**Radio-controlled tracked flail mower**

**Who and why**
- Councils, road contractors and hire firms mow banks where a rider could roll over. They buy through dealers and compare prices.
- They need a tracked carrier with an 800 mm flail head, steered by an operator who stands clear.

**Work**
- Cuts grass, brambles and light scrub; stubble under 100 mm.
- Mows on slopes up to 40°, in any direction.
- Cuts outside its own tracks, on either side, along fences and walls.
- Travels at 5 km/h or more.
- Lifts the whole head 200 mm clear of the ground.
- Works two hours between refills or recharges.
- Carries other tools up to 150 kg; one person changes tools without spanners.

**Size and mass**
- Without its tool, it passes a 950 mm gateway.
- With the head, it is at most 2,600 mm long and 800 mm high, for trailers and low branches.
- 755 kg with the head, dry.

**Safety**
- Losing the radio link or pressing the stop button stops everything; one electrical fault must not defeat this.
- The rotor stands still within 5 s.
- Thrown stones are caught at the front.

**Environment**
- Wet grass, mud, dust, stones and stumps; stored outdoors, hosed down.
- Daily service by the owner, with ordinary tools.

**Making it**
- 150 a year.
- Middle of the market: cost matters, but not above reliability on a slope.
- We are a sheet-metal and welding shop with some turning. There is no money for press dies or injection moulds, and little time for hand finishing.

---

**What the slope asks**

I start from the 40° bank and the 755 kg. My running estimate is already 825 kg dry, so I size for that. Straight up the bank, each track pulls 825 × 9.81 × sin 40° / 2 = 2.6 kN. A stump is the other load: if one shoe of the head stops dead while the tracks grip at 0.8 of the weight, it takes 6.5 kN on the level.

Across the bank, I take the centre of gravity at about 0.3 m. Its weight line then falls 0.25 m downhill of the middle. With track centres at ±299 mm, the upper track keeps only 8 % of the weight; at ±419 mm it keeps 20 %. A fixed wide stance is about 1,050 mm over the bolts and fails the 950 mm gateway. So the tracks spread, by 120 mm a side. Drawn in, the carrier is 827 mm wide over its outermost bolt heads.

Each track frame slides on two tubes of 49.4 mm with a 34 mm bore. They run in bronze bushes in guide tubes that cross the middle of the chassis, so left and right pairs are staggered by 80 mm. At full spread, 30 mm of tube still sits in the inner bush. With the whole machine on one track, 670 kg hangs on two tubes. A raised head brings the centre of that weight ahead of the front tube, which I estimate then takes 8.5 kN: 8.5 kN × 231 mm / 9,180 mm³ = 214 MPa, which S355 bears at rest; shocks are still to be worked out. One 40/22 cylinder a side moves the frame, and check valves hold it.

**Power that follows moving parts**

The rotor needs 29 Nm at 3,000 rpm, or 9 kW. If the whole machine averages 12 kW, two hours take 24 kWh: about 160 kg of battery, against some 65 kg for engine, tank and petrol. I choose a 19 kW V-twin. Shafts and belts from it would have to follow a head that lifts, shifts and swings, and tracks that move out. Hoses do this simply, so every working axis is hydraulic.

A tandem pump feeds one 200 cm³ wheel motor per track. Its rated 400 Nm compares with 2.6 kN × 0.092 m = 239 Nm on the bank; the rest is for rolling and skid steering. At 173 rpm, eight teeth of 72 mm give 6.0 km/h. An 8.5 cm³ gear pump turns the 10 cm³ rotor motor.

A sprocket at ground level would put the motor in the chassis floor. I raise it to 345 mm, where the motor reaches through a window in the chassis wall, and the track becomes a triangle. The price is a wrap of only 52°, so little more than one tooth carries the pull. The teeth are therefore induction-hardened. Backing at rated torque pulls the front idler with 4.36 kN × (1 + cos 19.8°) = 8.5 kN, so its recoil spring is fitted at about 10 kN. Grease behind the spring sets the tension.

**Carrying the head**

A single pair of arms lifts the head. A parallel linkage would keep it level, but needs more pins in the mud, and the tilt hardly matters once the head is off the ground. At 22° the lowest point, the roller, stands 246 mm up if the head hangs level. One 40 mm cylinder at 160 bar gives 20.1 kN on a shortest lever of 118 mm, 2.4 kNm. Head and bracket, about 159 kg at 0.79 m, and the frames ask about 1.5 kNm. In mowing a valve opens both chambers, and the head floats on its roller. It also swings 8° each way to follow the ground.

With the tracks spread, a centred 800 mm cut leaves 126 mm standing in front of each track. A wider head would need more power, so this one shifts 150 mm each way on two chromed 40 mm rails. The cut then reaches 24 mm beyond the outermost track bolts.

The head hooks over the carriage and two sprung plungers lock it. A lever couples its three hoses, and a hinged leg holds the unhooked head level.

**A rotor that throws stones**

Twelve forged hammers, 96 mm wide at 64 mm pitch, cover exactly 800 mm. They stand in two opposed spirals for balance. A motor on the rotor's end would add about 170 mm to one side, so it sits on top of the housing, inboard of the side plate, and drives through a 1:1 belt whose guard adds 55 mm.

Eleven hinged flaps close the front. They must never reach the hammers, so a bar stops them at 38°, 26 mm short; the bar itself clears the hammers by about 23 mm. That costs something: the flaps end 124 mm above hard ground, and their tips rise only 27 mm for tall growth.

The side plates carry the shoes, bearings and roller. An 80 × 40 × 4 tube takes their load to the ribs behind the head, so that the 4 mm skin does not. With one shoe stopped at 6.5 kN I estimate 235 MPa in the housing, still to be tested. Down the bank, 0.8 × 6.2 + 5.2 = 10.2 kN makes that about 370, over the 355 of S355, so the housing must be strengthened.

**Stopping, and running tilted**

Two relays in series feed the ignition, valves and brake release. Each is held through its own contact of the stop button and of the receiver, so one fault leaves the other working. Without power, the travel brakes close on springs, and a 90 bar valve brakes the rotor with 14 Nm. For an inertia of about 0.18 kg m², 0.18 × 314 / 14 gives 4 s.

The oil tank is filled to the brim and swells into a small expansion tank, which keeps the outlet covered on a slope. The fuel tank has pick-ups and vents in opposite corners. The engine has slope oiling, but its maker must still confirm oiling and carburettor for 40° in every direction.

**Made 150 times a year**

Most pieces are laser-cut S355, folded where needed and welded, with turned pins and bushes. The outer track plates, the track skids and the head's two blades are 450 HB wear steel; the head's shoes are plain S355, bolted on so that they can be replaced. Idlers are sand-cast in ductile iron, with 1.5° draft. The hood is vacuum-formed from 5 mm ASA on a cheap mould, with 3° draft, and the fuel tank is rotation-moulded. Engine, pumps, motors, cylinders, valves, rubber tracks and radio are bought. The hammers need forging dies, and the brief has no money for press dies; unless the buyer agrees to them, a stock hammer must replace ours. Small cut pieces that a hand meets are tumbled; seams and the rims beside them still need dressing by hand.

**Building and servicing it**

The chassis is welded and coated, then takes bushes, spread cylinders, valves and lift. Engine and pumps come in as one pack, 360 mm wide over its feet, through a 372 mm opening in the deck on to six rubber mounts. The track units slide in from the sides. Tanks, electrics, rear guard, head and hood follow. Each travel motor's two main hoses hang in nested loops that feed the spread. The return filter and the engine's oil filter are changed through windows in the right wall, but only with the tracks spread. The hood is bolted, not hinged.

**Against the brief**

- 800 mm cut: met; brambles and light scrub to be tested.
- Stubble under 100 mm: met; 67 mm in the roller's middle setting, about 75 in the highest.
- 40° slopes: drive torque met straight up, 239 of 400 Nm, but for turning there it must be worked out; grip missed, since the bank asks for tan 40° = 0.84 with the head raised, and I count on 0.8; in mowing the roller takes about 1.9 of the 6.2 kN that press on the bank, and the tracks need 5.2 / 4.3 = 1.2; stability to be tested. The tracks need steel spikes, tested on wet grass with the head afloat. On firm ground these may hold until the motors give out at 200 bar, so that a shoe stopped on the way down the bank takes 2 × 570 Nm / 0.092 m + 5.2 kN of weight = 17.6 kN instead of 10.2; the housing, then at about 640 MPa, must be strengthened to suit, and the parts from it back to the lift's pivot recalculated. Facing downhill with the head raised, I estimate that it tips forward somewhere above 30°, so there the head must stay down; a tilt sensor must lower it well before the tipping angle, which a test must find.
- Cut outside the tracks: met on even ground, by 24 mm when spread; missed where the head tilts down to its 8° stop, which draws the cut in by 46 mm, so the shift must grow by at least 23 mm; along a wall, the belt guard on the left and the parking leg's latch on the right leave a strip of 73 to 82 mm standing, which I must put to the buyer.
- 5 km/h: met, 6.0.
- 200 mm lift: met level, 246; not shown when the raised head tilts to its 8° stop, as about 203 at the low end leaves nothing for play and sagging rubber; the springs named under height must prevent that tilt.
- Two hours: to be tested. The tank holds about 13 l, and I expect to burn about 11.
- 150 kg tools: met by the lift. Our own head, with its bracket, is about 9 kg over that figure, before its housing is strengthened and its flaps grow.
- Tool change without spanners: met; by one person, to be tested.
- Daily service: fuel is filled and the hydraulic oil's level read with the hood on; the engine lies behind eight screws and two knobs, so to be tested.
- Hosing and outdoor storage: to be tested; the slide tubes are bare steel under grease, and must be plated if they rust.
- 950 mm gateway: met, 827.
- Length: met, about 2,330 mm.
- Height: met with the head down, 712 mm; missed with it fully raised, when the drive tower stands about 820 mm high, or 875 with the head tilted, so under low branches the head must stay lower. Springs must hold the raised head level, so that the lift can stop lower and still clear 200 mm; the tower then stands about 785 mm high, which is close enough to need checking on the machine.
- 755 kg: missed, by about 70 kg. With no cheap cure, I ask the buyer whether 825 kg will do, plus what the changes in this list add.
- Stop chain: two channels by design, to be tested. Rotor stop: 4 s calculated, to be tested.
- Thrown stones: missed; the gap under the flaps is the weak spot, as the hammers reach 124 − 67 = 57 mm below them. Longer flaps must close it almost to the ground and still let tall growth in; their clearance from hammers and shoes is to be worked out, then catch and cut tested.
- Middle price: not costed.

**Not yet safe on a bank**

None of these changes is in the model that follows, and all of them hold up its release.

design.py (build123d, millimetres) builds the pieces and their assembly, and ends with product, the parts list, where each made piece names the folder of its shop programs. Its other words: bodies: what moves as one, the first standing still; joins: how the copies of a body hold; joints: a tree, each at 0 in the pose drawn; stops: copies that meet at the end of a range; loops: pins that close a linkage; couples: gears, screws, belts and cables; rolls: how it runs on the floor; springs: their two ends; cables: drawn only; order: each copy with the way it comes from, and how far; show: about six seconds of the product at work; along: threaded on before the wire is fixed; yearly: how many are made in a year; spec: the ratings, loads, sizes and flows of such a product; drives: what moves each axis; tools: tool points with their payload. Part 1 of 6:

FILE: design.py
"""Radio-controlled tracked tool carrier with an 800 mm flail head.

x runs across, positive on the belt guard's side; y runs rearward from the face of the flaps; z runs up.
Outlines are lists of corners; a third figure is that corner's radius (on a turned profile, its chamfer).
"""
import functools
import math

from build123d import *


# ---------------------------------------------------------------- threads and fits
PITCH = {3: 0.5, 6: 1, 8: 1.25, 10: 1.5, 12: 1.75, 14: 1.5, 16: 1.5, 20: 2.5, 22: 1.5, 52: 4}  # M14, M16 and M22 are fine threads, and 52 is the fuel cap's
# Bolts are class 10.9. Nuts are self-locking, and every screw in a tapped hole is set with medium thread lock.
CLEAR = {3: 3.4, 6: 6.6, 8: 9, 10: 11, 12: 13.5, 16: 16.5, 20: 20.5}
HEX = {6: (10, 4), 8: (13, 5.3), 10: (16, 6.4), 12: (18, 7.5), 16: (24, 8), 20: (30, 12.5)}  # across flats, head height
NUT_HEIGHT = {6: 5.2, 8: 6.8, 10: 8.4, 12: 10.8, 20: 18}
RUN_FIT = 0.08  # comes off a shaft that runs in a bush
SLIDE_FIT = 0.2  # comes off a rail whose bushes are bored in line and whose ends can be set
TUBE_FIT = 0.6  # comes off the slide tubes, which are welded in pairs and run in welded guides
PRESS_FIT = 0.04  # stands on a bush that is pressed in with retaining compound, and on the ground roller's bearings (P7)
BEARING_FIT, GRIND_STOCK = 0.01, 0.15  # the wheels' seats are K7, and a sleeve clamps the ring
WELD_GAP = 0.4  # round a tube or stub in its plate
EDGE_BREAK = 0.3  # on the cut edges that a hand meets, where a piece is too large to tumble; it is cut but not drawn
END_WASHER_D, PULLEY_WASHER_D, END_WASHER_T = 40, 30, 5
WIDE_WASHER = {6: (6.4, 18, 1.6), 8: (8.4, 24, 2)}  # ISO 7093
SPRING_PIN = (5, 50)
HEADED_PIN_D, PIN_HEAD, SPANNER_HOLES = 30, (46, 8), (6, 5, 32)  # pins of fork and swing; their holes' diameter, depth and distance

# ---------------------------------------------------------------- track: rubber 180 x 72 x 37
TRACK_X, TRACK_WIDTH, TRACK_CORES, TRACK_PITCH = 299, 180, 37, 72
SPROCKET_TEETH, SPROCKET_T, SPROCKET_TIP_R, TOOTH_ROOT, TOOTH_TIP = 8, 20, 108, 38, 26  # the teeth reach through the track
PITCH_R = SPROCKET_TEETH * TRACK_PITCH / (2 * math.pi)
RUN_R, CARCASS, LUG_HEIGHT = 84, 18, 16
AXLE_Z = RUN_R + CARCASS + LUG_HEIGHT
FRONT, REAR, DRIVE = (1009, AXLE_Z), (2000, AXLE_Z), (1640, 345)
LUG = [(4, -8), (46, -22), (90, -22), (90, 14), (52, 14), (4, 26)]  # one tread lug, across and along
HORN_GAP, HORN_WIDTH, HORN_HEIGHT, HORN_LENGTH, HORN_PLAY = 28, 14, 16, 30, 1.5  # the horns meet the rims before the track's edge meets a plate
POCKET_WIDTH, POCKET_LENGTH = 26, 42  # the holes between the cores
TOP_RUN = math.atan2(DRIVE[1] - FRONT[1], DRIVE[0] - FRONT[0])
REAR_RUN = math.atan2(DRIVE[1] - REAR[1], REAR[0] - DRIVE[0])
UPPER_R, UPPER_Y = 66, 1400
UPPER = (UPPER_Y, AXLE_Z + (UPPER_Y - FRONT[0]) * math.tan(TOP_RUN) + (RUN_R - UPPER_R) / math.cos(TOP_RUN))

# ---------------------------------------------------------------- track frames
INNER_X, INNER_T, INNER_R, MOTOR_LOBE_R, SLOT_MARGIN = 214, 10, 62, 72, 10  # its edge stands 22 off the track between the wheels
INNER_FACE = INNER_X + INNER_T
OUTER_X, OUTER_T = 394, 6
OUTER_OUTLINE = [(914, 26, 90), (2094, 26, 90), (2094, 218, 90), (1935, 218, 50), (1878, 150, 15), (1702, 155, 10), (1298, 157, 10),
                 (1278, 144, 10), (1118, 150, 15), (1075, 219, 55), (914, 219, 90)]
COVER_T = 4
COVER_OUTLINE = [(1432, 178, 8), (1678, 178, 6), (1692, 162, 6), (1856, 162, 10), (1884, 266, 20), (1630, 424, 30), (1432, 354, 8)]
POSTS, POST_D = [(1480, 210), (1800, 203), (1756, 303)], 20
SLIDE_Z, SLIDE_D, SLIDE_WALL, SLIDE_X, SLIDE_LENGTH = 155, 50, 8, 254, 444  # the tubes on which the frames spread
BEAM_Y, BEAM_TOP, BEAM_T, BEAM_R, BEAM_FOOT = (1130, 1900), SLIDE_Z - (SLIDE_D - TUBE_FIT) / 2, 6, 14, 48  # its web carries the outer ends of the roller axles
BEAM_Z, WEB_X = BEAM_TOP - BEAM_T, OUTER_X - BEAM_T
SKID_T, SKID_Y, SKID_Z = 15, (1195, 1833), 42  # a wear part, 8 over the track's cores; it bears on the beam
SKID_BOLTS, SKID_LUG, SKID_ACCESS = [(sum(BEAM_Y) / 2 + y, 80) for y in (-270, 0, 270)], (40, 12), 24  # its lugs' width and thickness; the holes in the web for the socket
ROLLER_YS, ROLLER_R, ROLLER_WAIST_R, ROLLER_ENDS = (1153, 1335, 1612, 1877), 37, 18, {-1: 73, 1: 87}
ROLLER_Z = AXLE_Z - RUN_R + ROLLER_R
ROLLER_AXLE_D, ROLLER_BUSH = 20, (20, 25, 25, 34, 4)  # bore, outside, length, flange, its thickness
RIM_IN, RIM_OUT, HUB_R, HUB_END = HORN_GAP / 2 + HORN_WIDTH + HORN_PLAY, 50, 46, 91  # from the middle of the track
WHEEL_BEARING = (30, 62, 23.8)  # 3206
WHEEL_SEAT, STUB_D, WAIST_R, CAST_DRAFT = -12, 45, 44, 1.5
CAP_D, CAP_T, CAP_CIRCLE, CAP_OPENING = 90, 5, 76, 96
RECOIL, TAKE_UP, SLACKEN = 15, 15, 30  # the idler's travel: on its spring, forward on grease, and back with the grease let out
FORK_T, FORK_Y, FORK_HALF = 20, 1140, 40
FORK_OUTLINE = [(972, 104, 25), (998, 54, 20), (1046, 54, 20), (1090, 133, 15), (1150, 133, 10), (1184, 172, 15), (1184, 213, 20), (1075, 213, 40), (972, 150, 30)]
FORK_PINS, FORK_PIN_M, FORK_SLOT = [(1020, 78), (1160, 190)], 16, 30.6
DOUBLER_OUTLINE = [(1860, BEAM_TOP), (1925, BEAM_TOP, 20), (1965, 78, 20), (2045, 78, 35), (2045, 160, 35), (1950, 190, 30), (1860, 190, 10)]
ROLLER_SEAL, ROLLER_COLLAR, ROLLER_FLOAT = (30, 42, 10), (17, 30, 14), 0.25  # bore, outside, length; bushes and thrust faces lie in the oil, behind the seals
ROLLER_SEAT = ROLLER_COLLAR[2] + ROLLER_FLOAT + ROLLER_BUSH[4] - (TRACK_X - ROLLER_ENDS[-1] - INNER_FACE)  # the depth of a bush's flange in the roller
OIL_WAY, OIL_CROSS, OIL_PLUG_AT, OIL_PLUG_THREAD = (5, 55), (4, 50), 30, (27, 38)  # diameter and depth, from the axle's outer end; the plug lies under the bolt
TENSION_ROD_D, PLUNGER_D, PLUNGER_LENGTH, TOMMY_HOLE = 20, 32, 90, (8, 12)  # a bar in the hole holds the rod against its nut
SPRING_D, SPRING_WIRE, SPRING_COILS, SPRING_FITTED, SPRING_FREE, SPRING_SEAT_T = 80, 16, 11, 255, 300, 10  # 10.4 kN fitted; backing at rated torque asks 8.5
TENSION_STEM, TENSION_THREAD = SPRING_SEAT_T + SPRING_FREE + FORK_T + 22, 75  # the nut is fully on before the spring bears
FORK_SLEEVE = (34.4, 42.4, SPRING_FITTED - RECOIL)  # keeps the spring straight, and ends the recoil on its seat
GREASE_Y, GREASE_D, GREASE_LENGTH, GREASE_BORE = FORK_Y + SPRING_FITTED + SPRING_SEAT_T + SLACKEN, 52, 115, 94
GREASE_PORT, GREASE_WALL, ADJUSTER_LENGTH = 14, 12, 26
HONE_RELIEF = (33, 4)  # diameter and length of the run-out at the bottom of the grease cylinder's bore
SADDLE = (30, 16, 100)  # the flat bar under the grease cylinder
TENSION_Z = BEAM_TOP + SADDLE[1] + GREASE_D / 2
TRAVEL_PILOT, TRAVEL_CIRCLE, TRAVEL_SHAFT, TRAVEL_KEY, TRAVEL_LENGTH = 80, 112, 32, (10, 19.3), 120  # orbital wheel motor
HUB_KEYWAY = (TRAVEL_KEY[0] + 0.1, TRAVEL_KEY[1])  # a sliding fit on the DIN 6885 key: the hub goes on by hand, and its end bolt clamps it
SPROCKET_HUB_X, SPROCKET_HUB_LENGTH, SPROCKET_PILOT, SPROCKET_CIRCLE, SPROCKET_FLANGE = 266, 58, 56, 82, (104, 12)

# ---------------------------------------------------------------- spread, all of it
SPREAD = 120
SLIDE_YS = {1: (1240, 1730), -1: (1320, 1810)}
SPREAD_Y = {1: 1480, -1: 1560}
GUIDE_D, GUIDE_X, GUIDE_LENGTH, GUIDE_BUSH = 70, 208, 288, (50, 55, 40)
BARREL_D, BORE_D, ROD_D, PISTON = 50, 40, 22, 30  # the 40/22 cylinders
SPREAD_BARREL = 230

# ---------------------------------------------------------------- chassis, behind the tracks and under the hood
TUB = (1470, 300)
TUB_HALF, WALL_T, FLOOR_T, DECK_Z, DECK_T = 192, 8, 6, 494, 6
WALL_X, DECK_TOP = TUB_HALF + WALL_T, DECK_Z + DECK_T
REAR_WALL_Y, REAR_WALL_TOP = 2060, 472  # it parts the cold air from the engine bay
FLOOR_PATH = [(REAR_WALL_Y, REAR_WALL_TOP), (REAR_WALL_Y, 170), (2010, 114), (985, 114)]
FLOOR_Z = FLOOR_PATH[-1][1] + FLOOR_T
ENGINE_BAY = (1770, 1940)
WALL_OUTLINE = [(880, DECK_Z), (880, 380, 30), (985, 114, 10), (2010, 114, 20), (REAR_WALL_Y, 170, 20), (REAR_WALL_Y, DECK_Z), (ENGINE_BAY[1], DECK_Z),
                (ENGINE_BAY[1], 436, 20), (ENGINE_BAY[0], 436, 20), (ENGINE_BAY[0], DECK_Z)]
MOTOR_WINDOW, HOSE_WINDOW = (1585, 330, 280, 190), (975, 405, 90, 110)  # middle, length, height
FILTER_WINDOWS = [(1280, 270, 130, 120), (1835, 299, 130, 130)]  # in the right wall: both filters are changed through them with the tracks spread
VALVE_WINDOW, HATCH_T, HATCH_LAP = (1320, 400, 170, 130), 3, (25, 13)  # in the left wall, over the track: the valves' coils and the diverter are reached through it
HATCH_BOLTS = [(1221, 350), (1221, 466), (1419, 466), (1419, 420)]  # their heads lie above the track
BULKHEAD_Y, BULKHEAD_T, BULKHEAD_WINDOWS = 1196, 8, [(-105, 410, 130, 110), (105, 410, 130, 110), (90, 245, 90, 60)]
DECK_HALF = [(251.5, 868, 45), (251.5, 1125, 15), (338, 1125, 30), (338, 2055, 40), (186, 2055, 10), (186, ENGINE_BAY[1], 10), (262, ENGINE_BAY[1], 20),
             (262, ENGINE_BAY[0], 20), (186, ENGINE_BAY[0], 10), (186, 1240, 30)]
DECK_WAYS = [(x, 1133, 70, 40) for x in (60, -60)]
DECK_WAY_R, BULKHEAD_WINDOW_R, HOSE_WINDOW_R, MOTOR_WINDOW_R = 15, 20, 25, 60
SKIRT_X, SKIRT_T, SKIRT_BOLTS = 338, 6, [(1800, 452), (2045, 452)]  # the bolts blank the fixing points for accessories
SKIRT_OUTLINE = [(1770, DECK_Z), (1770, 450, 20), (1870, 385, 20), (2040, 385, 40), (2112, 440, 20), (2112, 468, 8), (2020, 468, 8), (2020, DECK_Z)]
BED_Y, BED_Z, BED_T = (1700, 2052), 194, 10
MOUNTS, MOUNT_D, MOUNT_HEIGHT = [(x, y) for y in (1740, 1985) for x in (-160, 160)], 40, 25
PUMP_MOUNTS, BED_PRONG = [(x, 1625) for x in (-160, 160)], (132, 1598)  # with these, the six mounts are centred under the weight of engine and pumps

# ---------------------------------------------------------------- engine, pumps, tanks and electrics
FOOT_Z, FOOT_T = BED_Z + BED_T + MOUNT_HEIGHT, 10
ENGINE = (1715, FOOT_Z + 125)  # the shaft's face
CRANK_D, CRANK_KEY, PUMP_SHAFT_D = 28.575, 6.35, 22
COUPLING_D, COUPLING_HUB, COUPLING_SPIDER, CRANK_SHOULDER, PUMP_SHOULDER = 65, 35, 20, 9, 13  # jaw coupling size 28, between the shafts' shoulders
BELL_D, BELL_FLANGE_T, BELL_WAIST_D, BELL_PILOT, BELL_RECESS, BELL_CIRCLE = 170, 14, 126, 110, 4, 146
BELL_LENGTH = CRANK_SHOULDER + 2 * COUPLING_HUB + COUPLING_SPIDER + PUMP_SHOULDER
PUMP_PILOT, PUMP_HOLES, PUMP_FLANGE_T = 82.55, 106.4, 12  # SAE A
PUMP_Y = ENGINE[0] - BELL_LENGTH
TRAVEL_PUMPS, TRAVEL_PUMP_LENGTH, GEAR_PUMPS = (-50, -145), 88, [(-240, 62), (-306, 44)]  # where each begins, from the flange; the tool pump and the service pump, with their lengths
PUMP_FOOT_T, PUMP_FOOT_HALF, PUMP_FOOT_REACH, PUMP_NECK_D = 6, 180, 58, 76
INLET, INLET_REACH, SUCTION = (66, 1285, 325), 45, 44  # the knee of the pumps' common inlet, 33 off the valve bank; the outside of its 35 mm hose
BLOWER_Z, BLOWER_FACE, INTAKE_D, INTAKE_LENGTH, INTAKE_HOLE = ENGINE[1] + 8, 305, 180, 17, 200  # a boot joins the blower's intake to the hole in the rear wall
DUCT_HALF, DUCT_Z, DUCT_DEPTH, DUCT_T, DUCT_LIP = 160, (195, 470), 55, 2, 30  # it stands outside that wall, and draws the cooling air through its screen
DUCT_BOLTS, SCREEN_Z, SCREEN_HALF = [(k * (DUCT_HALF + 18), z) for k in (-1, 1) for z in (225, 405)], (207, 421), 148
SILENCER, SILENCER_D, SILENCER_HALF, EXHAUST_X, EXHAUST_Z, EXHAUST_D = (2200, 515), 130, 170, 128, 502, 32  # in the rear guard, over its floor; the used air leaves past it
TAILPIPE_X, TAILPIPE_D, TAILPIPE_HOLE = -126, 30, 56
SHIELD_T, SHIELD_HALF, SHIELD_REACH, SHIELD_Z, SHIELD_HEM, SHIELD_END = 1.5, 182, 80, 596, 545, 130  # it stands between the exhaust and the hood, the lid and the stop button
VISOR_Y, VISOR_Z, SHIELD_BOLTS = 1975, 535, [(x, y) for x in (-140, 140) for y in (-35, 35)]
VALVE, VALVE_SIZE, VALVE_HOLES = (1320, 270), (70, 190, 100), [(1245, 245), (1395, 245), (1320, 295)]
FILTER, FILTER_HOLES = (-130, 320), (-150, -110)
OIL_X, OIL_Y, OIL_HEIGHT, TANK_T, TANK_LIP = (-25, 333), (1165, 1500), 165, 3, 5  # 18.5 l, filled to the brim, so that the outlet is covered on any slope
OIL_BOLTS, OIL_EAR = [(0, 1150), (150, 1150), (300, 1150), (205, 1514), (310, 1514)], 24
LEAK_PORT, OIL_DRAIN, OIL_FILLER, BOSS_D, BOSS_HEIGHT, BOSS_PROUD = (20, 1285), (270, 1400), (125, 1200), 40, 14, 5
DRAIN_WAY = 60  # the drain looks through the deck outside the tub; with the track spread, the oil falls clear into a can
EXPANSION, EXPANSION_SIZE, EXPANSION_WALL, EXPANSION_PORT = (-260, 1222), (136, 136, 156), 3, (-42, 20)  # 2.5 l; it holds 0.3 cold and 1.2 hot, so its breather stays dry on any slope
EXPANSION_HOLES, BANJO_HEIGHT, BANJO_REACH = (-78, 78), 16, 30
OIL_RETURN, OIL_GAUGE = (1210, 35), (1300, 130)  # y, and the height over the floor; the gauge is read through the hood's side grille
OIL_OUTLET, OUTLET_TUBE = (110, 1462), (30, 35, 43)  # 1.2 m/s with all the pumps at full speed
SUCTION_BEND = Vector(*OIL_OUTLET, INLET[2])
INLET_SPOUT = (SUCTION_BEND - INLET).normalized() * INLET_REACH
BAFFLE_Y, BAFFLE_END, BAFFLE_HEIGHT = 1350, 250, 145  # the return has to go round it to reach the outlet
FUEL_Y, FUEL_SIZE, FUEL_WALL, FUEL_FACET, FUEL_NECK_D, FUEL_NECK_HEIGHT = 1640, (660, 150, 155), 4, 60, 52, 28
FILLER_THREAD, FILLER_BORE, FILLER_HOLE, FILLER_FLANGE = 16, 34, 40, (64, 4)  # the length of the neck's outside thread
FUEL_END_X, VENT_HOLE, PICK_UP_HOLE, PICK_UP_SPOUT = 243, 12, 26, (24, 21)  # the spout's reach and height
FUEL_VENTS, PICK_UPS = ({k: (k * FUEL_END_X, k * y) for k in (-1, 1)} for y in (-36, 34))  # in opposite corners: on a slope one vent is in the air and one pick-up in the fuel
FUEL_SHIELD_T, FUEL_SHIELD_Y, FUEL_SHIELD_FOOT = 2, 1556, 26  # it keeps the cooler's air off the tank
FIREWALL_X, FIREWALL_Y, FIREWALL_T, FIREWALL_TOP = (-330, 278), (1528, 1760), 3, 686  # it keeps the engine's hot air off the tank, and drips off the pumps
FUEL_Z = DECK_TOP + FIREWALL_T
FIREWALL_WAYS, STARTER_WAY, GROMMET = [(0, 540), (-40, 655)], (140, 1738), (10, 16, 22)  # fuel and vent through its wall, and a lead through its floor
STRAP_WIDTH, STRAP_T, STRAP_R, STRAP_FOOT, FUEL_STRAP_X = 30, 3, 4, 32, 210
COOLER, COOLER_SIZE, COOLER_CORE, COOLER_SEAL = (-175, 1445), (280, 210, 189), 48, (260, 200, 14, 8)  # sealed to the roof, its fan draws outside air in
COOLER_BOLTS = [(-215, 1325), (-285, 1325), (-327, 1400), (-327, 1500)]
BATTERY, BATTERY_SIZE, BATTERY_POSTS = (-118, 1040), (195, 130, 155), [(70, 40), (-70, 40)]  # size U1
STOP_PLATE = (5, 80, 25)
BOX, BOX_SIZE, BOX_T, BOX_LIP = (100, 1000), (200, 150, 80), 2, 27
BOX_BOLTS, LID_BOLTS = ([(j * 86, k * y) for j in (-1, 1) for k in (-1, 1)] for y in (60, 91))
PLUGS = {"stop chain": (-64, 35), "engine and lamps": (-35, 35), "pump servos": (-6, 35), "valves": (30, 35), "supply": (62, 35), "receiver": (-32, -37), "senders": (0, -37)}
GLAND_Z, HEADER_HEIGHT = 60, 10  # the leads bend above the mated plugs, 23 high; a plug's terminals are pushed in after its lead has passed the gland
GLANDS = {name: (x, 1 if y > 0 else -1) for name, (x, y) in PLUGS.items()}  # x, and rear or front wall
BOARD_SIZE, BOARD_HOLES, BOARD_LIFT = (160, 100, 1.6), [(x, y) for x in (-75, 75) for y in (-45, 45)], 8
SUPPLY_PEGS = [(k * 6.17, -3.03) for k in (-1, 1)]  # Molex Mega-Fit 76829
RECEIVER_SIZE, RECEIVER_HOLES = (120, 90, 45), (-70, 70)
ISOLATOR, ISOLATOR_HOLES = (300, 1880), (-42, 42)
FUSE_BOX, FUSE_BOX_SIZE, FUSE_BOX_HOLES = (305, 1774), (44, 52, 28), (-36, 36)

# ---------------------------------------------------------------- lift, side shift and coupling
PIVOT, PIVOT_D, PIVOT_TUBE_D, PIVOT_HALF, PIVOT_BUSH = (1060, 320), 25, 50, 188, (25, 32, 30, 42, 3)
LIFT_RANGE, ARM_X, ARM_T = (-5, 22), 114, 12
YOKE_Y, YOKE_T, YOKE_HALF, YOKE_Z = 735, 12, 170, (150, 335)
YOKE_BOLTS = [(x, z) for x in (-148, 148) for z in (170, 315)]
EYE_LUG_T, EYE_LUG_REACH, EYE_LUG_BASE, EYE_WIDTH, EYE_R, CLEVIS_D = 12, 37, 70, 30, 20, 20
LIFT_BASE, LIFT_EYE = (BULKHEAD_Y - EYE_LUG_REACH, 160), (YOKE_Y + YOKE_T + EYE_LUG_REACH, 190)
ANCHOR_RIB = 30  # the barrel's lugs run up the bulkhead from floor to deck
LIFT_BARREL, LIFT_STROKE = 270, (-14, 56)
SHIFT, CHANNEL_HALF, CHANNEL_T, CHANNEL_R, CHANNEL_Y, CHANNEL_Z = 150, 400, 12, 26, 645, (140, 345)
CHANNEL_FLANGE = (18, 55)  # the width of its two flanges, at their ends and over the yoke
RAIL_Y, RAIL_ZS, RAIL_D, RAIL_BUSH = 675, (172, 312), 40, (40, 46, 20)
RAIL_SHIM, RAIL_WASHER_D = (RAIL_D, 50, 1), 52  # the rails lie in holes of the channel, between end washers that are shimmed to its width as bent
RAIL_HALF = CHANNEL_HALF + RAIL_SHIM[2]
SHIFT_Z, SHIFT_ROD_D, SHIFT_SHIM = sum(RAIL_ZS) / 2, 25, (13, 24, 2)  # shims take up what the bent channel leaves at each end of the rod
SHIFT_ROD_HALF = CHANNEL_HALF - CHANNEL_T - SHIFT_SHIM[2]
CHEEK_T, CHEEK_BACK, CARRIAGE_HALF = 20, 710, CHANNEL_HALF - CHANNEL_T - SHIFT - 5  # the piston ends the stroke
CARRIAGE_Y, CARRIAGE_T, CARRIAGE_Z = 630, 10, (130, 366)
BARREL_FEET, BARREL_FOOT, BARREL_ROOM = (-155, 155), RAIL_Y - CARRIAGE_Y - CARRIAGE_T, 2  # four bolts take its push; it stands clear of the cheeks
BARREL_BOLTS = [(x, z) for x in BARREL_FEET for z in (-17, 17)]
SHIFT_PORT_X, SHIFT_PORT = SHIFT + PISTON / 2 + 6, (20, 15)  # one beyond each end of the stroke; (y, z) from the rod
HOOK_X, HOOK_T, LOCK, LOCK_D, COUPLING_PLAY = 190, 10, (610, 210), 10, 1.5
HOOK_THROAT, HOOK_MOUTH, HOOK_HORN = 10, (37, 30), 14  # the parallel part's depth; the mouth's width and depth
LOCK_LUG_T, LOCK_LUG_NOSE, LOCK_LUG_LAND, LOCK_LUG_BEVEL = 15, 26, 2, 35  # the bevels find the hooks from 14 aside
ARCH_Y, ARCH_T = 572, 10
ARCH_HALF = [(280, 170, 20), (280, 355, 40), (232, 432, 70), (110, 478, 250)]
ARCH_EYE, ARCH_EYE_R = (133, 512), 22
ARCH_BOLT, ARCH_BOSS_R = (0, 468), 24
SWING_Z, SWING, SWING_STOP_X, SWING_SLOT_PLAY, SWING_BUSH = 372, 8, 125, 1, (HEADED_PIN_D, 36, 12)
SWING_T, SWING_GAP = 12, 0.5
SWING_Y = ARCH_Y - SWING_GAP - SWING_T
SWING_HALF = [(200, 195, 15), (200, 398, 25), (110, 442, 40)]
LEDGE_HALF, LEDGE_DEPTH = [(162, 408), (120, 432)], 80

# ---------------------------------------------------------------- flail head
ROTOR, MOTOR, ROLL = (272, 222), (440, 469), (455, 54)
HEAD_HALF, SIDE_T, SKIN_T, SKIN_R = 419, 6, 4, 10
SIDE_X = HEAD_HALF + SIDE_T
SKIN_PATH = [(-10, 268), (-10, 308), (108, 308), (229, 416), (365, 416), (484, 300), (484, 140)]
SIDE_BELOW = [(542, 190, 30), (528, 86, 20), (135, 92, 30), (75, 137, 20), (-20, 265, 25), (-16, 315, 22), (102, 315, 20)]
IDLE_ABOVE = [(224, 424, 30), (281, 478, 20), (322, 423, 20), (368, 423, 20), (532, 288, 20)]  # its rear corner closes the cross tube
DRIVE_ABOVE = [(224, 421, 30), (355, 579, 15), (482, 579, 15), (537, 500, 15), (526, 375, 40)]
LIFTING_EYE, LIFTING_EYE_D = (279, 438), 26
RIM_PATH, RIM_WIDTH = [(232, 419.5), (358, 575), (479, 575), (532, 499), (522, 385)], 30
RIB_X, RIB_T, RIB_TOE = 170, 8, 20  # the ribs are notched over the cross tube, and their toes reach under it
CROSS_TUBE, CROSS_WALL, CROSS_R, CROSS_Z, CROSS_VENT = (40, 80), 4, 8, 243, 6  # hollow section to EN 10219 on the rear wall; it carries the side plates' load to the ribs
FLAP_ROD, FLAP_ROD_D, FLAP_COUNT, FLAP_WIDTH, FLAP_PITCH, FLAP_T, FLAP_LENGTH, FLAP_CURL = (11.5, 286), 16, 11, 72, 74.5, 3, 162, 305
FLAP_HALF, FLAP_SPACER = ((FLAP_COUNT - 1) * FLAP_PITCH + FLAP_WIDTH + 1) / 2, (17, 22)  # two spacers keep the row off the shoes
FLAP_SWING, FLAP_STOP_D, FLAP_STOP_DOWN = 38, 25, 110
STOP_WEB_T, STOP_WEB_LEANS = 3, {"Front web": -24, "Rear web": 9}  # with bar and skin they make a closed box across the mouth
BLADE_T, BLADE_HALF, BLADE_LAND = 8, 410, 3
SLOPE = math.atan2(SKIN_PATH[3][1] - SKIN_PATH[2][1], SKIN_PATH[3][0] - SKIN_PATH[2][0])
SLOPE_BOLT_AT, SLOPE_BLADE_BOLTS, SLOPE_BLADE_WIDTH = 90, [(x, 0) for x in (-381, -127, 127, 381)], 56
TOP_BOLT_Y, TOP_BOLTS, TOP_BLADE_WIDTH = 288, [(x, y) for x in (-345, 0, 345) for y in (-28, 28)], 104
RUNNER_PATH, RUNNER_WIDTH, RUNNER_T = [(385, 42), (108, 42), (28, 108)], 36, 6
SHOE_T, SHOE_BOLTS = 6, [(118, 146), (368, 122)]
SHOE_ABOVE = [(62, 166, 15), (150, 170, 15), (335, 170, 15), (385, 146, 12)]  # it closes the rotor's slot up to the bearing
LEG_T, LEG_SWING, LEG_SOLE, LEG_LATCH, LEG_BUSH = 10, 112, (35, 95), (60, -37), (12.3, 18)  # the parking leg, on the idle side; its latch's radius and angle when it is down
LATCH_STROKE = SIDE_T
ROLL_D, ROLL_WALL, ROLL_HALF, CONE_LENGTH, CONE_D, CONE_SPIGOT = 108, 4, 360, 52, 80, 15
ROLL_BEARING, ROLL_SEAT, ROLL_FLOAT = (25, 52, 23), 382, 0.5  # BS2-2205-2RS
HANGER_T, HANGER_PIVOT, HANGER_REACH, HANGER_ANGLE, HANGER_STEPS = 8, (420, 135), 98, 15, (-14, 0, 14)
ROTOR_D, ROTOR_WALL, ROTOR_HALF, STUB_RECESS, ROTOR_FLOAT = 101.6, 8, 385, 10, 1
ROTOR_BEARING, ROTOR_SEAL, HOUSING_CIRCLE, HOUSING_FLANGE, HOUSING_LENGTH = (30, 62, 25), (40, 52, 7), 96, (124, 12), 38  # BS2-2206-2RS
HAMMERS, HAMMER_PITCH, HAMMER_TURN, HAMMER_PIVOT_R, HAMMER_LENGTH, HAMMER_WIDTH = 12, 64, 60, 75, 80, 96
HAMMER_ANGLES = [HAMMER_TURN * (k // 2) + 180 * (k % 2) for k in range(HAMMERS)]  # two spirals of one turn, opposite each other: no free force or couple
HAMMER_BUSH, LUG_HOLE = (12.3, 20), 12.3
FLAIL_BOLT, FLAIL_NUT, FLAIL_WASHER = 75, 12, (13, 24, 2.5)  # the bolt's plain shank goes through both lugs, and 50 kN clamp the bush
HAMMER_EYE_R, HAMMER_EYE_WIDTH, HAMMER_HOLE, HAMMER_DRAFT, ROTOR_LUG_T, ROTOR_LUG_GAP = 17, 36, 20.5, 7, 8, 38
PULLEY_D, PULLEY_X, PULLEY_WIDTH, PULLEY_HUB_END, GROOVE_PITCH = 117.5, 433, 35, 458, 15  # section SPA, datum diameter 112
GROOVE_TOP, GROOVE_DEPTH, GROOVE_ANGLE = 12.7, 13.8, 34
MOTOR_PILOT, MOTOR_HOLES, MOTOR_SHAFT, MOTOR_FLANGE_T = 36.5, (71.4, 96.2), 18, 16  # gear motor, group 2, European flange with plain holes
MOTOR_ROW = 32.5  # from the shaft to that flange's nearer row of holes
SLED_T, SLED_TRAVEL = 10, (-30, 12)  # the motor's plate slides in to fit the belt and out to tension it, as ISO 155 asks
SLED_OUTLINE = [(-51, -91, 5), (2, -91, 14), (12, -63, 10), (51, -63, 15), (51, 97, 20), (-53, 97, 14)]  # along the belt and across it, from the motor
SLED_BOLTS, SLED_WASHER = [(-20, 84), (20, 84), (-12, -77)], (10.5, 20, 2)  # clear of pulley and belt
JACK_ACROSS, JACK_ALONG, JACK_REACH, JACK_LENGTH, JACK_LUG = -77, -46, 28, 90, (24, 10)  # the tensioning screw bears on the skin
SLED_X = HEAD_HALF - SLED_T
COUNTERSINK = 2.24 * 8  # ISO 10642, M8
BELT_ANGLE = math.degrees(math.atan2(MOTOR[1] - ROTOR[1], MOTOR[0] - ROTOR[0]))
GUARD_OUTLINE = [(232, 108), (318, 120), (519, 383), (531, 497), (480, 568), (370, 571), (192, 322), (167, 168)]
GUARD_DEPTH, GUARD_T, GUARD_TAB_T, GUARD_TAB_REACH = 55, 3, 4, 13
GUARD_TABS = [(6, 0.5), (5, 0.56), (1, 0.62)]  # which side of the guard, and how far along it
GUARD_HOLE_D, GUARD_WINDOW, GUARD_WINDOW_ANGLE, GUARD_WINDOW_SIZE, GUARD_WINDOW_R = 32, (331, 320), 52, (166, 155), 180
LOUVRE_WIDTH, LOUVRE_PITCH, LOUVRE_ANGLE, LOUVRE_LAP = 3, 6, -12, 8

# ---------------------------------------------------------------- hood and what it carries
HOOD = (1450, 475)
NOSE_Y, SHOULDER_Y, TAIL_Y, NOSE_X, HOOD_X, HOOD_TOP = 848, 1100, 2070, 262, 376, 698
HOOD_WALL, HOOD_DRAFT, HOOD_CORNER, HOOD_NOOK, HOOD_CHAMFER, HOOD_BLEND = 3.1, 3, 62, 14, (42, 26), 26  # the wall is what 5 mm sheet draws down to
LEAN = math.tan(math.radians(HOOD_DRAFT))
SWAGE_Y, SWAGE_Z, SWAGE_RISE = (1165, 2005), 545, 1.5  # the lower flank stands out by a shallow step
RIM_X = HOOD_X  # the rim is trimmed to a flat, on which the hood lies on the router
RECESS_DEPTH, RECESS_TAPER = 4, 80
HOOD_RECESSES = [(0, 1060, 150, 500), (27, 1480, 86, 400), (0, 1760, 212, 266), (285, 1868, 60, 80)]  # middle, width and length of the floor
TOP_WINDOWS = [(*COOLER, 220, 160), (0, 1760, 196, 250)]
VENT_X, VENT_YS, VENT_SIZE = 154, (990, 1070, 1150), (86, 32)
SIDE_WINDOWS, SIDE_WINDOW_Z, SIDE_WINDOW_HEIGHT = [(1170, 1450), (1532, 1782)], 616, 74
TRIM_DEPTH, SILL = 64, [(1080, 450), (1080, 521), (1490, 508, 60), (1570, 514, 60), (1615, 508, 30), (1650, 487, 30), (2010, 476, 60), (2060, 450)]
NOTCH = [(1795, 730), (1832, 560, 14), (1935, 560, 14), (1935, 730)]
FILLER_OPENING = [(FUEL_Y + y, z, 20) for y, z in ((-56, 688), (-56, 590), (56, 590), (56, 688))]  # in the right flank
TAIL_NOTCH = (200, 555)  # half its width, and its top: exhaust pipes and used air pass under it
SLIT_Z, SLIT_WIDTH, SLIT_DEPTH = 654, 6, 19
PANEL_Z, PANEL_T, PANEL_EDGE, PANEL_PILOT = 548, 10, 4, 2.2
PANEL_HALF = [(210, -70, 6), (203, 58, 32), (70, 68, 400)]
BADGE_HALF, BADGE_DEPTH = [(34, -28, 14), (58, 90, 8)], 5
LAMP_X, LAMP_D, BEZEL_D, BEZEL_SQUEEZE, LAMP_HOLE = 132, 36, 58, 0.5, 42
PANEL_SCREWS = [(x, z) for x in (-175, 175) for z in (-48, 40)]
GRILLE_T, GRILLE_SLOT, GRILLE_PITCH, GRILLE_COLUMN, GRILLE_LAP = 2, 5, 7, 55, 5
NOSE_BOLT_Y, NOSE_BOLT_ZS, HOOD_TAB_T = 918, (511, 531), 6
BOW_Y, BOW_WIDTH, BOW_X, BOW_FOOT, BOW_T = 1965, 40, 280, 52, 8
HOOD_BOLTS, KNOB = [(x, BOW_Y) for x in (-226, -188, 188, 226)], (156, 1805)
HOOP_D, HOOP_WALL, HOOP_R, HOOP_Y, HOOP_ZS, HOOP_START, HOOP_BOLT_YS = 34, 3, 85, 2098, (402, 660), 1880, (1905, 1965)
HOOP_X, HOOP_SLEEVE_D = SKIRT_X + HOOP_D / 2, 16
COWL_HALF, COWL_Z, COWL_T, COWL_SLOT = [(HOOP_X, HOOP_Y + HOOP_D / 2 + 2), (200, 2312)], (430, 610), 3, (120, 12)
COWL_SLOTS, COWL_WING = range(-72, 145, 36), (SKIRT_X - SKIRT_T - 4, REAR_WALL_Y + 12)  # the floor's wings reach forward beside the air duct
COWL_DRAIN_D, COWL_DRAINS = 8, [(x, 2285) for x in (-180, 180)]  # rain and wash water leave the floor here
STOP_BUTTON = (262, 2165)
BRACKET_Y, BRACKET_T = 1078, 6
BLOCK, BLOCK_SIZE, GALLERY_D = (327, 522), (118, 55, 145), 10
BLOCK_PORTS, BLOCK_BOLTS = [(x, z) for z in (42, -27) for x in (-29, 29)], [(0, 59), (-46, 6), (46, 6)]


# ================================================================ drawing aids
def side(datum, x=0):
    """The upright plane along the machine on which (y, z) are drawn, for a piece whose origin lies at datum."""
    return Plane(origin=(x, -datum[0], -datum[1]), x_dir=(0, 1, 0), z_dir=(1, 0, 0))


def front(datum_z, y=0, datum_x=0):
    """The plane on which (x, z) are drawn; it faces forward."""
    return Plane(origin=(-datum_x, y, -datum_z), x_dir=(1, 0, 0), z_dir=(0, -1, 0))


def plan(datum, z=0):
    """The level plane on which (x, y) are drawn."""
    return Plane(origin=(-datum[0], -datum[1], z), x_dir=(1, 0, 0), z_dir=(0, 0, 1))


def polar(middle, radius, degrees):
    return middle[0] + radius * math.cos(math.radians(degrees)), middle[1] + radius * math.sin(math.radians(degrees))


def bolt_circle(middle, diameter, start=45):
    return [polar(middle, diameter / 2, start + 90 * k) for k in range(4)]


def both_halves(half):
    return [*half, *((-c[0], *c[1:]) for c in reversed(half))]


def corner_face(corners, chamfered=False):
    """A polygon whose corners are rounded, or chamfered, by their third figure."""
    points, runs = [Vector(c[0], c[1]) for c in corners], []
    for k, corner in enumerate(corners):
        here, size = points[k], corner[2] if len(corner) > 2 else 0
        back, on = (points[k - 1] - here).normalized(), (points[(k + 1) % len(points)] - here).normalized()
        half = math.radians(back.get_angle(on)) / 2
        reach = size if chamfered else size / math.tan(half)
        crown = here + (back + on).normalized() * (size / math.sin(half) - size) if size else here
        runs.append((here + back * reach, crown, here + on * reach))
    edges = []
    for (start, crown, end), following in zip(runs, runs[1:] + runs[:1]):
        if (end - start).length > 1e-6:
            edges.append(Edge.make_line(start, end) if chamfered else Edge.make_three_point_arc(start, crown, end))
        if (following[0] - end).length > 1e-6:
            edges.append(Edge.make_line(end, following[0]))
    return Face(Wire(edges))


def contour(corners, mode=Mode.ADD):
    add(corner_face(corners), mode=mode)


def profile(*corners):
    """Half the section of a turned piece, as (radius, height)."""
    add(corner_face(corners, chamfered=True))


def beside(path, distance):
    """The path that runs at a distance on the right of the given one."""
    points = [Vector(*p) for p in path]
    rights = [(b - a).normalized().cross(Vector(0, 0, 1)) for a, b in zip(points, points[1:])]
    pairs = zip(rights[:1] + rights, rights + rights[-1:])
    return [tuple(p + (a + b) * (distance / (1 + a.dot(b))))[:2] for p, (a, b) in zip(points, pairs)]


def folded(path, thickness, radius):
    """The section of a bent sheet: path is one of its faces, and the metal lies on its right."""
    other, near, far = beside(path, thickness), [path[0]], []
    for before, here, after, twin in zip(path, path[1:], path[2:], other[1:]):
        left = (here[0] - before[0]) * (after[1] - here[1]) > (here[1] - before[1]) * (after[0] - here[0])
        near.append((*here, radius if left else radius + thickness))
        far.append((*twin, radius + thickness if left else radius))
    contour([*near, path[-1], other[-1], *reversed(far), other[0]])


def holes(diameter, spots):
    with Locations(*spots):
        Circle(diameter / 2, mode=Mode.SUBTRACT)


def windows(openings, radius, mode=Mode.SUBTRACT):
    for u, v, width, height in openings:
        with Locations((u, v)):
            RectangleRounded(width, height, radius, mode=mode)


def mesh_slots(u, v, length, width, mode=Mode.SUBTRACT):
    columns = math.ceil(length / GRILLE_COLUMN)
    with Locations((u, v)), GridLocations(length // columns, GRILLE_PITCH, columns, int(width / GRILLE_PITCH)):
        Rectangle(length // columns - 3, GRILLE_SLOT, mode=mode)


def facing(point, way, x_dir=None):
    """The place of a piece whose z axis points along way."""
    way = Vector(way).normalized()
    return Location(Plane(origin=point, x_dir=x_dir or ((0, 0, 1) if abs(way.X) > 0.9 else (1, 0, 0) if abs(way.X) < 1e-6 else way.cross(Vector(0, 0, 1))), z_dir=way))


def round_bar(diameter, start, end, mode=Mode.ADD):
    way = Vector(end) - Vector(start)
    add(Solid.make_cylinder(diameter / 2, way.length, Plane(origin=start, z_dir=way)), mode=mode)


def bore(diameter, start, end):
    round_bar(diameter, start, end, Mode.SUBTRACT)


def block(xs, ys, zs, mode=Mode.ADD):
    with Locations((sum(xs) / 2, sum(ys) / 2, sum(zs) / 2)):
        Box(abs(xs[1] - xs[0]), abs(ys[1] - ys[0]), abs(zs[1] - zs[0]), mode=mode)


def hexagon(across_flats, start, end):
    way = Vector(end) - Vector(start)
    face = Face(Wire.make_polygon([polar((0, 0), across_flats / math.sqrt(3), 60 * k) for k in range(6)]))
    add(Solid.extrude(facing(start, way) * face, way))


def drilled_depth(size, depth):
    return depth + 3 * PITCH[size]


def tapped(size, depth, mouth, way):
    """A blind tapped hole, with the core hole and the drill's point below it."""
    core, deep = (size - PITCH[size]) / 2, drilled_depth(size, depth)
    section = [(0, 0), (size / 2, 0), (size / 2, depth), (core, depth), (core, deep), (0, deep + core * math.tan(math.radians(20)))]
    add(facing(mouth, way) * Solid.revolve(Plane.XZ * corner_face(section), 360, Axis.Z), mode=Mode.SUBTRACT)


def drilled(diameter, depth, mouth, way, point=140):
    """A blind hole that ends in the drill's point."""
    section = [(0, 0), (diameter / 2, 0), (diameter / 2, depth), (0, depth + diameter / 2 / math.tan(math.radians(point / 2)))]
    add(facing(mouth, way) * Solid.revolve(Plane.XZ * corner_face(section), 360, Axis.Z), mode=Mode.SUBTRACT)


def keyway(width, reach, heights, mode=Mode.SUBTRACT):
    block((0, reach), (-width / 2, width / 2), heights, mode)


def flange(start, end, depth, thickness, radius, relief):
    """A wall bent down from the edge start-end of a floor whose outer face is z = 0 and which lies on the edge's left."""
    start, end = Vector(*start), Vector(*end)
    along = (end - start).normalized()
    section = corner_face([(-radius - thickness, 0), (0, 0, radius + thickness), (0, -depth), (-thickness, -depth), (-thickness, -thickness, radius), (-radius - thickness, -thickness)])
    place = Plane(origin=start + along * relief[0], x_dir=along.cross(Vector(0, 0, 1)), z_dir=-along)
    add(Solid.extrude(place * section, along * ((end - start).length - sum(relief))))


def ring(bore_d, outside, length, edge=0.5):
    with BuildPart() as part:
        with BuildSketch(Plane.XZ):
            profile((bore_d / 2, 0, edge), (outside / 2, 0, edge), (outside / 2, length, edge), (bore_d / 2, length, edge))
        revolve(axis=Axis.Z)
    return part.part


def disc(hole, outside, thickness):
    with BuildPart() as part:
        with BuildSketch():
            Circle(outside / 2)
            Circle(hole / 2, mode=Mode.SUBTRACT)
        extrude(amount=thickness)
    return part.part


def headed_pin(neck, tail):
    """A flat head on a running neck that starts at z = 0; tail is the section below it."""
    r, (head, height) = (HEADED_PIN_D - RUN_FIT) / 2, PIN_HEAD
    with BuildPart() as part:
        with BuildSketch(Plane.XZ):
            profile(*tail, (r, 0, 0.5), (r, neck), (head / 2, neck), (head / 2, neck + height, 2), (0, neck + height))
        revolve(axis=Axis.Z)
    return part.part


def with_spanner_holes(pin):
    top, (diameter, depth, apart) = pin.bounding_box().max.Z, SPANNER_HOLES
    with BuildPart() as part:
        add(pin)
        for x in (-apart / 2, apart / 2):
            bore(diameter, (x, 0, top), (x, 0, top - depth))
    return part.part


def edge_trim(opening, radius, thickness):
    """A rubber channel round the edge of an opening; z = 0 is the middle of the plate."""
    width, height = opening[-2:]
    with BuildPart() as part:
        for grow, start, end in ((5, -2, 0), (0, 0, thickness), (5, thickness, thickness + 2)):
            with BuildSketch(Plane.XY.offset(start - thickness / 2)) as rim:
                RectangleRounded(width + 2 * grow, height + 2 * grow, radius + grow)
                RectangleRounded(width - 4, height - 4, radius - 2, mode=Mode.SUBTRACT)
            extrude(rim.sketch, amount=end - start)
    return part.part


def tapped_bar(diameter, length, size, depth):
    """A bar with a tapped hole in each end."""
    with BuildPart() as part:
        with BuildSketch(Plane.XZ):
            profile((0, 0), (diameter / 2, 0, 1), (diameter / 2, length, 1), (0, length))
        revolve(axis=Axis.Z)
        tapped(size, depth, (0, 0, 0), (0, 0, 1))
        tapped(size, depth, (0, 0, length), (0, 0, -1))
    return part.part


# ================================================================ standard parts
def hex_bolt(size, length):
    with BuildPart() as part:
        hexagon(HEX[size][0], (0, 0, 0), (0, 0, HEX[size][1]))
        round_bar(size, (0, 0, 0), (0, 0, -length))
    return part.part


def button_screw(size, length):
    with BuildPart() as part:
        with BuildSketch(Plane.XZ):
            contour([(0, -length), (size / 2, -length), (size / 2, 0), (0.875 * size, 0), (0.875 * size, 0.55 * size, 0.5 * size), (0, 0.55 * size)])
        revolve(axis=Axis.Z)
    return part.part


def countersunk_screw(size, length):
    with BuildPart() as part:
        with BuildSketch(Plane.XZ):
            contour([(0, -length), (size / 2, -length), (size / 2, -0.62 * size), (1.12 * size, 0), (0, 0)])
        revolve(axis=Axis.Z)
    return part.part


def pan_screw(size, length):
    with BuildPart() as part:
        round_bar(1.87 * size, (0, 0, 0), (0, 0, 0.75 * size))
        round_bar(size, (0, 0, 0), (0, 0, -length))
    return part.part


def lock_nut(size):
    with BuildPart() as part:
        hexagon(HEX[size][0], (0, 0, 0), (0, 0, NUT_HEIGHT[size]))
        round_bar(0.9 * HEX[size][0], (0, 0, 0), (0, 0, NUT_HEIGHT[size] + 0.3 * size))
        bore(size, (0, 0, 0), (0, 0, 2 * size))
    return part.part


def bush(bore_d, outside, length, flange_d=0, flange_t=0):
    """A bronze bush; its mouth, or the underside of its flange, is z = 0."""
    r = (outside + PRESS_FIT) / 2
    top = [(r, 0), (flange_d / 2, 0), (flange_d / 2, flange_t)] if flange_d else [(r, 0)]
    with BuildPart() as part:
        with BuildSketch(Plane.XZ):
            profile((bore_d / 2, -length), (r, -length, 0.5), *top, (bore_d / 2, flange_t, 0.5))
        revolve(axis=Axis.Z)
    return part.part

def bearing_ring(sizes, outer):
    r, big, width = sizes[0] / 2, sizes[1] / 2, sizes[2]
    split, rib, gap = r + 0.38 * (big - r), r + 0.65 * (big - r), 0.03 * outer
    race = [(split + gap, 0), (split + gap, width / 4 - gap), (rib + gap, width / 4 - gap), (rib + gap, 0.75 * width + gap), (split + gap, 0.75 * width + gap), (split + gap, width)]
    with BuildPart() as part:
        with BuildSketch(Plane.XZ):
            profile(*race, (big if outer else r, width, 0.5), (big if outer else r, 0, 0.5))
        revolve(axis=Axis.Z)
    return part.part


def make_end_washer():
    return disc(CLEAR[12], END_WASHER_D, END_WASHER_T)


def make_spring_pin():
    return disc(3, SPRING_PIN[0] + PRESS_FIT, SPRING_PIN[1])


def make_grease_nipple():
    with BuildPart() as part:
        round_bar(6, (0, 0, -5), (0, 0, 12))
        hexagon(7, (0, 0, 0), (0, 0, 4))
        bore(2, (0, 0, -5), (0, 0, 12))
    return part.part


# ================================================================ track units
def track_loop(radius, set_back=0):
    """The triangle round the three wheels, at a radius from their axes, with the front idler set back."""
    hubs = [(FRONT[0] + set_back, FRONT[1]), REAR, DRIVE]
    corners = beside([hubs[-1], *hubs, hubs[0]], radius)[1:-1]
    return [(*corner, radius) for corner in corners]


def track_station(distance):
    """The plane on the track's running face, a distance along the pitch line from the sprocket's crown; its z points outward."""
    crown = math.pi / 2 + (TOP_RUN - REAR_RUN) / 2
    legs = [(DRIVE, math.pi / 2 + TOP_RUN, FRONT), (FRONT, 1.5 * math.pi, REAR), (REAR, 2.5 * math.pi - REAR_RUN, DRIVE), (DRIVE, crown + 2 * math.pi, DRIVE)]
    angle = crown
    for hub, leaves, following in legs:
        turn = min(distance / PITCH_R, leaves - angle)
        angle, distance = angle + turn, distance - turn * PITCH_R
        run = min(distance, math.dist(hub, following))
        distance -= run
        if distance < 1e-6:
            break
    out = Vector(0, math.cos(angle), math.sin(angle))
    spot = Vector(0, hub[0] - DRIVE[0], hub[1] - DRIVE[1]) + out * RUN_R + Vector(0, -out.Z, out.Y) * run
    return Plane(origin=spot, x_dir=(1, 0, 0), z_dir=out)


@functools.cache
def make_track():
    pitch = (2 * math.pi * PITCH_R + math.dist(FRONT, REAR) + math.dist(REAR, DRIVE) + math.dist(DRIVE, FRONT)) / TRACK_CORES
    gaps = [track_station(k * pitch) for k in range(TRACK_CORES)]
    cores = [track_station((k + 0.5) * pitch) for k in range(TRACK_CORES)]
    with BuildPart() as lug:
        with BuildSketch(Plane.XY.offset(CARCASS - 6)):
            contour(LUG)
        extrude(amount=LUG_HEIGHT + 8, taper=10)
    with BuildPart() as horns:
        with BuildSketch(Plane.YZ.offset(HORN_GAP / 2)):
            contour([(-HORN_LENGTH / 2, 2), (-HORN_LENGTH / 4, -HORN_HEIGHT), (HORN_LENGTH / 4, -HORN_HEIGHT), (HORN_LENGTH / 2, 2)])
        extrude(amount=HORN_WIDTH)
        mirror(about=Plane.YZ)
    with BuildPart() as part:
        with BuildSketch(side(DRIVE)):
            contour(track_loop(RUN_R + CARCASS))
            contour(track_loop(RUN_R), Mode.SUBTRACT)
        extrude(amount=TRACK_WIDTH / 2, both=True)
        add([*(at * lug.part for at in gaps), *(at * lug.part.mirror(Plane.YZ) for at in cores), *(at * horns.part for at in cores)])
        with Locations(*gaps):
            Box(POCKET_WIDTH, POCKET_LENGTH, 2 * (CARCASS + LUG_HEIGHT + 3), mode=Mode.SUBTRACT)
        with BuildSketch(side(DRIVE)):
            contour(track_loop(AXLE_Z))
        extrude(amount=TRACK_WIDTH, both=True, mode=Mode.INTERSECT)
    return part.part


def inner_plate(hand):
    slots, slot_length = [(y + (SLACKEN - TAKE_UP) / 2, z) for y, z in FORK_PINS], TAKE_UP + SLACKEN + HEADED_PIN_D
    with BuildPart() as part:
        with BuildSketch(side(DRIVE)):
            contour(track_loop(INNER_R, SLACKEN))  # its nose stays inside the idler's rim over the whole travel
            with Locations(DRIVE):
                Circle(MOTOR_LOBE_R)
            with Locations(slots[0]):
                SlotOverall(slot_length + 2 * SLOT_MARGIN, FORK_SLOT + 2 * SLOT_MARGIN)
            with Locations(*slots):
                SlotOverall(slot_length, FORK_SLOT, mode=Mode.SUBTRACT)  # the fork's pins run in these and stop at their ends
            holes(WHEEL_BEARING[0] + WELD_GAP, [REAR, UPPER])
            holes(TRAVEL_PILOT + WELD_GAP, [DRIVE])
            holes(CLEAR[12], [*bolt_circle(DRIVE, TRAVEL_CIRCLE), (SPREAD_Y[hand], SLIDE_Z)])
            holes(SLIDE_D - TUBE_FIT + WELD_GAP, [(y, SLIDE_Z) for y in SLIDE_YS[hand]])
            holes(CLEAR[10], [(y, ROLLER_Z) for y in ROLLER_YS])
        extrude(amount=INNER_T / 2, both=True)
    return part.part


def make_left_inner_plate():
    return inner_plate(1)


def make_right_inner_plate():
    return inner_plate(-1)


def make_outer_plate():
    with BuildPart() as part:
        with BuildSketch(side(DRIVE)):
            contour(OUTER_OUTLINE)
            holes(CAP_OPENING, [REAR])
            with Locations((FRONT[0] + (SLACKEN - TAKE_UP) / 2, AXLE_Z)):
                SlotCenterToCenter(TAKE_UP + SLACKEN, CAP_OPENING, mode=Mode.SUBTRACT)
            holes(CLEAR[10], [(y, ROLLER_Z) for y in ROLLER_YS])
        extrude(amount=OUTER_T / 2, both=True)
    return part.part


def make_sprocket_cover():
    with BuildPart() as part:
        with BuildSketch(side(DRIVE)):
            contour(COVER_OUTLINE)
            holes(2 * UPPER_R + 4, [UPPER])
            holes(CLEAR[10], POSTS)
        extrude(amount=COVER_T / 2, both=True)
    return part.part


def make_cover_post():
    length = OUTER_X + OUTER_T - COVER_T - INNER_FACE
    with BuildPart() as part:
        with BuildSketch(Plane.XZ):
            profile((0, 0), (POST_D / 2, 0, 1), (POST_D / 2, length, 1), (0, length))
        revolve(axis=Axis.Z)
        tapped(10, 20, (0, 0, length), (0, 0, -1))
    return part.part


def make_track_beam():
    """An angle, welded to the inner plate in a jig with dummy axles. It has the holes of both sides; the origin is the middle of its inner edge."""
    middle = sum(BEAM_Y) / 2
    with BuildPart() as part:
        with BuildSketch(front(BEAM_Z, datum_x=INNER_FACE)):
            folded([(INNER_FACE, BEAM_TOP), (OUTER_X, BEAM_TOP), (OUTER_X, BEAM_FOOT)], BEAM_T, BEAM_R)
        extrude(amount=BEAM_Y[1] - middle, both=True)
        for y in {k * (y - middle) for y in ROLLER_YS for k in (-1, 1)}:
            bore(CLEAR[10], *((x - INNER_FACE, y, ROLLER_Z - BEAM_Z) for x in (WEB_X, OUTER_X)))
        for y, z in SKID_BOLTS:
            bore(SKID_ACCESS, *((x - INNER_FACE, y - middle, z - BEAM_Z) for x in (WEB_X, OUTER_X)))
    return part.part


def make_grease_saddle():
    with BuildPart() as part:
        with BuildSketch():
            Rectangle(*SADDLE[:2])
        extrude(amount=SADDLE[2])
    return part.part


def make_track_skid():
    with BuildPart() as part:
        with BuildSketch(side((BEAM_Y[0], BEAM_Z))):
            contour([(SKID_Y[0], SKID_Z, 25), (SKID_Y[1], SKID_Z, 25), (SKID_Y[1], BEAM_Z), (SKID_Y[0], BEAM_Z)])
            with Locations(*((y, ROLLER_Z - 30) for y in ROLLER_YS[1:-1])):
                SlotCenterToCenter(60, 2 * ROLLER_WAIST_R + 8, rotation=90, mode=Mode.SUBTRACT)
            holes(CLEAR[10], SKID_BOLTS)
        extrude(amount=SKID_T / 2, both=True)
    return part.part


def make_skid_lug():
    """Its hole is the origin, and it hangs from the beam."""
    half, top = SKID_LUG[0] / 2, BEAM_Z - SKID_BOLTS[0][1]
    with BuildPart() as part:
        with BuildSketch(Plane.YZ):
            contour(both_halves([(half, -half, 10), (half, top)]))
            Circle(5, mode=Mode.SUBTRACT)
        extrude(amount=SKID_LUG[1] / 2, both=True)
    return part.part


def make_slide_tube():
    return ring(SLIDE_D - 2 * SLIDE_WALL, SLIDE_D - TUBE_FIT, SLIDE_LENGTH, 1)


def make_track_roller():
    r, flange, seal, deep = ROLLER_BUSH[1] / 2, ROLLER_BUSH[3] / 2 + 1, ROLLER_SEAL[1] / 2, ROLLER_SEAL[2]
    with BuildPart() as part:
        with BuildSketch(Plane.XZ):
            halves = [[(r, end * (reach - ROLLER_SEAT), 0.5), (flange, end * (reach - ROLLER_SEAT)), (flange, end * (reach - deep)), (seal, end * (reach - deep)), (seal, end * reach, 1),
                       (ROLLER_R, end * reach, 2), (ROLLER_R, end * RIM_IN), (ROLLER_WAIST_R, end * RIM_IN)] for end, reach in ROLLER_ENDS.items()]
            profile(*halves[0], *reversed(halves[1]))
        revolve(axis=Axis.Z)
    return part.part


def make_roller_bush():
    return bush(*ROLLER_BUSH)


def roller_axle_blank(stock=0):
    """z = 0 is its inner end; stock stands on the seats of the collars until it is hardened and ground."""
    length, r, seat, step = WEB_X - INNER_FACE, (ROLLER_AXLE_D - RUN_FIT) / 2, (ROLLER_COLLAR[0] + PRESS_FIT) / 2 + stock, ROLLER_COLLAR[2]
    with BuildPart() as part:
        with BuildSketch(Plane.XZ):
            profile((0, 0), (seat, 0, 0.5 + stock), (seat, step), (r, step, 0.3), (r, length - step, 0.3), (seat, length - step), (seat, length, 0.5 + stock), (0, length))
        revolve(axis=Axis.Z)
        tapped(10, 22, (0, 0, 0), (0, 0, 1))
        tapped(10, 22, (0, 0, length), (0, 0, -1))
    return part.part


def make_roller_axle():
    end = WEB_X - INNER_FACE
    with BuildPart() as part:
        add(roller_axle_blank())
        drilled(*OIL_WAY, (0, 0, end), (0, 0, -1), 118)
        bore(6, *((0, 0, end - depth) for depth in OIL_PLUG_THREAD))
        bore(OIL_CROSS[0], *((x, 0, end - OIL_CROSS[1]) for x in (-ROLLER_AXLE_D, ROLLER_AXLE_D)))
    return part.part


def make_thrust_collar(stock=0):
    """z = 0 takes the bush's flange, and the seal's lips run on its outside; stock stands on it until it is hardened and ground."""
    inner, outer, length = ROLLER_COLLAR
    return ring(inner - 2 * stock, outer + 2 * stock, length, 0.5 + stock)


def make_oil_plug():
    with BuildPart() as part:
        with BuildSketch(Plane.XZ):
            profile((0, -6), (3, -6, 0.6), (3, 0), (0, 0))
        revolve(axis=Axis.Z)
    return part.part


def make_roller_seal():
    return disc(ROLLER_SEAL[0], ROLLER_SEAL[1] + PRESS_FIT, ROLLER_SEAL[2])


LEAD_R, SEAT_R, SEAT_END = WHEEL_BEARING[1] / 2 + 0.25, (WHEEL_BEARING[1] - BEARING_FIT) / 2, WHEEL_SEAT + 24
WHEEL_BORE = [(LEAD_R + 1, HUB_END), (LEAD_R, HUB_END - 1), (LEAD_R, SEAT_END + 2), (SEAT_R, SEAT_END), (SEAT_R, WHEEL_SEAT), (STUB_D / 2 + 2.5, WHEEL_SEAT), (STUB_D / 2 + 2.5, -RIM_OUT)]


def wheel_casting(radius, stock=0):
    """Two rims on a solid hub, with draft from the middle outward."""
    lean = math.tan(math.radians(CAST_DRAFT))
    edge, end = radius - lean * (RIM_OUT - RIM_IN), HUB_END + stock
    with BuildPart() as part:
        with BuildSketch(Plane.XZ):
            contour([(0, -RIM_OUT), (edge, -RIM_OUT, 3), (radius, -RIM_IN, 1), (WAIST_R, -RIM_IN, 6), (WAIST_R, RIM_IN, 6), (radius, RIM_IN, 1), (edge, RIM_OUT, 3),
                     (HUB_R + lean * (HUB_END - RIM_OUT), RIM_OUT, 4), (HUB_R - lean * stock, end), (0, end)])
        revolve(axis=Axis.Z)
    return part.part


def twin_wheel(radius):
    with BuildPart() as part:
        add(wheel_casting(radius))
        with BuildSketch(Plane.XZ):
            profile((0, HUB_END), *WHEEL_BORE, (0, -RIM_OUT))
        revolve(axis=Axis.Z, mode=Mode.SUBTRACT)
        for spot in bolt_circle((0, 0), CAP_CIRCLE):
            tapped(6, 14, (*spot, HUB_END), (0, 0, -1))
    return part.part


def make_idler():
    return twin_wheel(RUN_R)


def make_upper_wheel():
    return twin_wheel(UPPER_R)
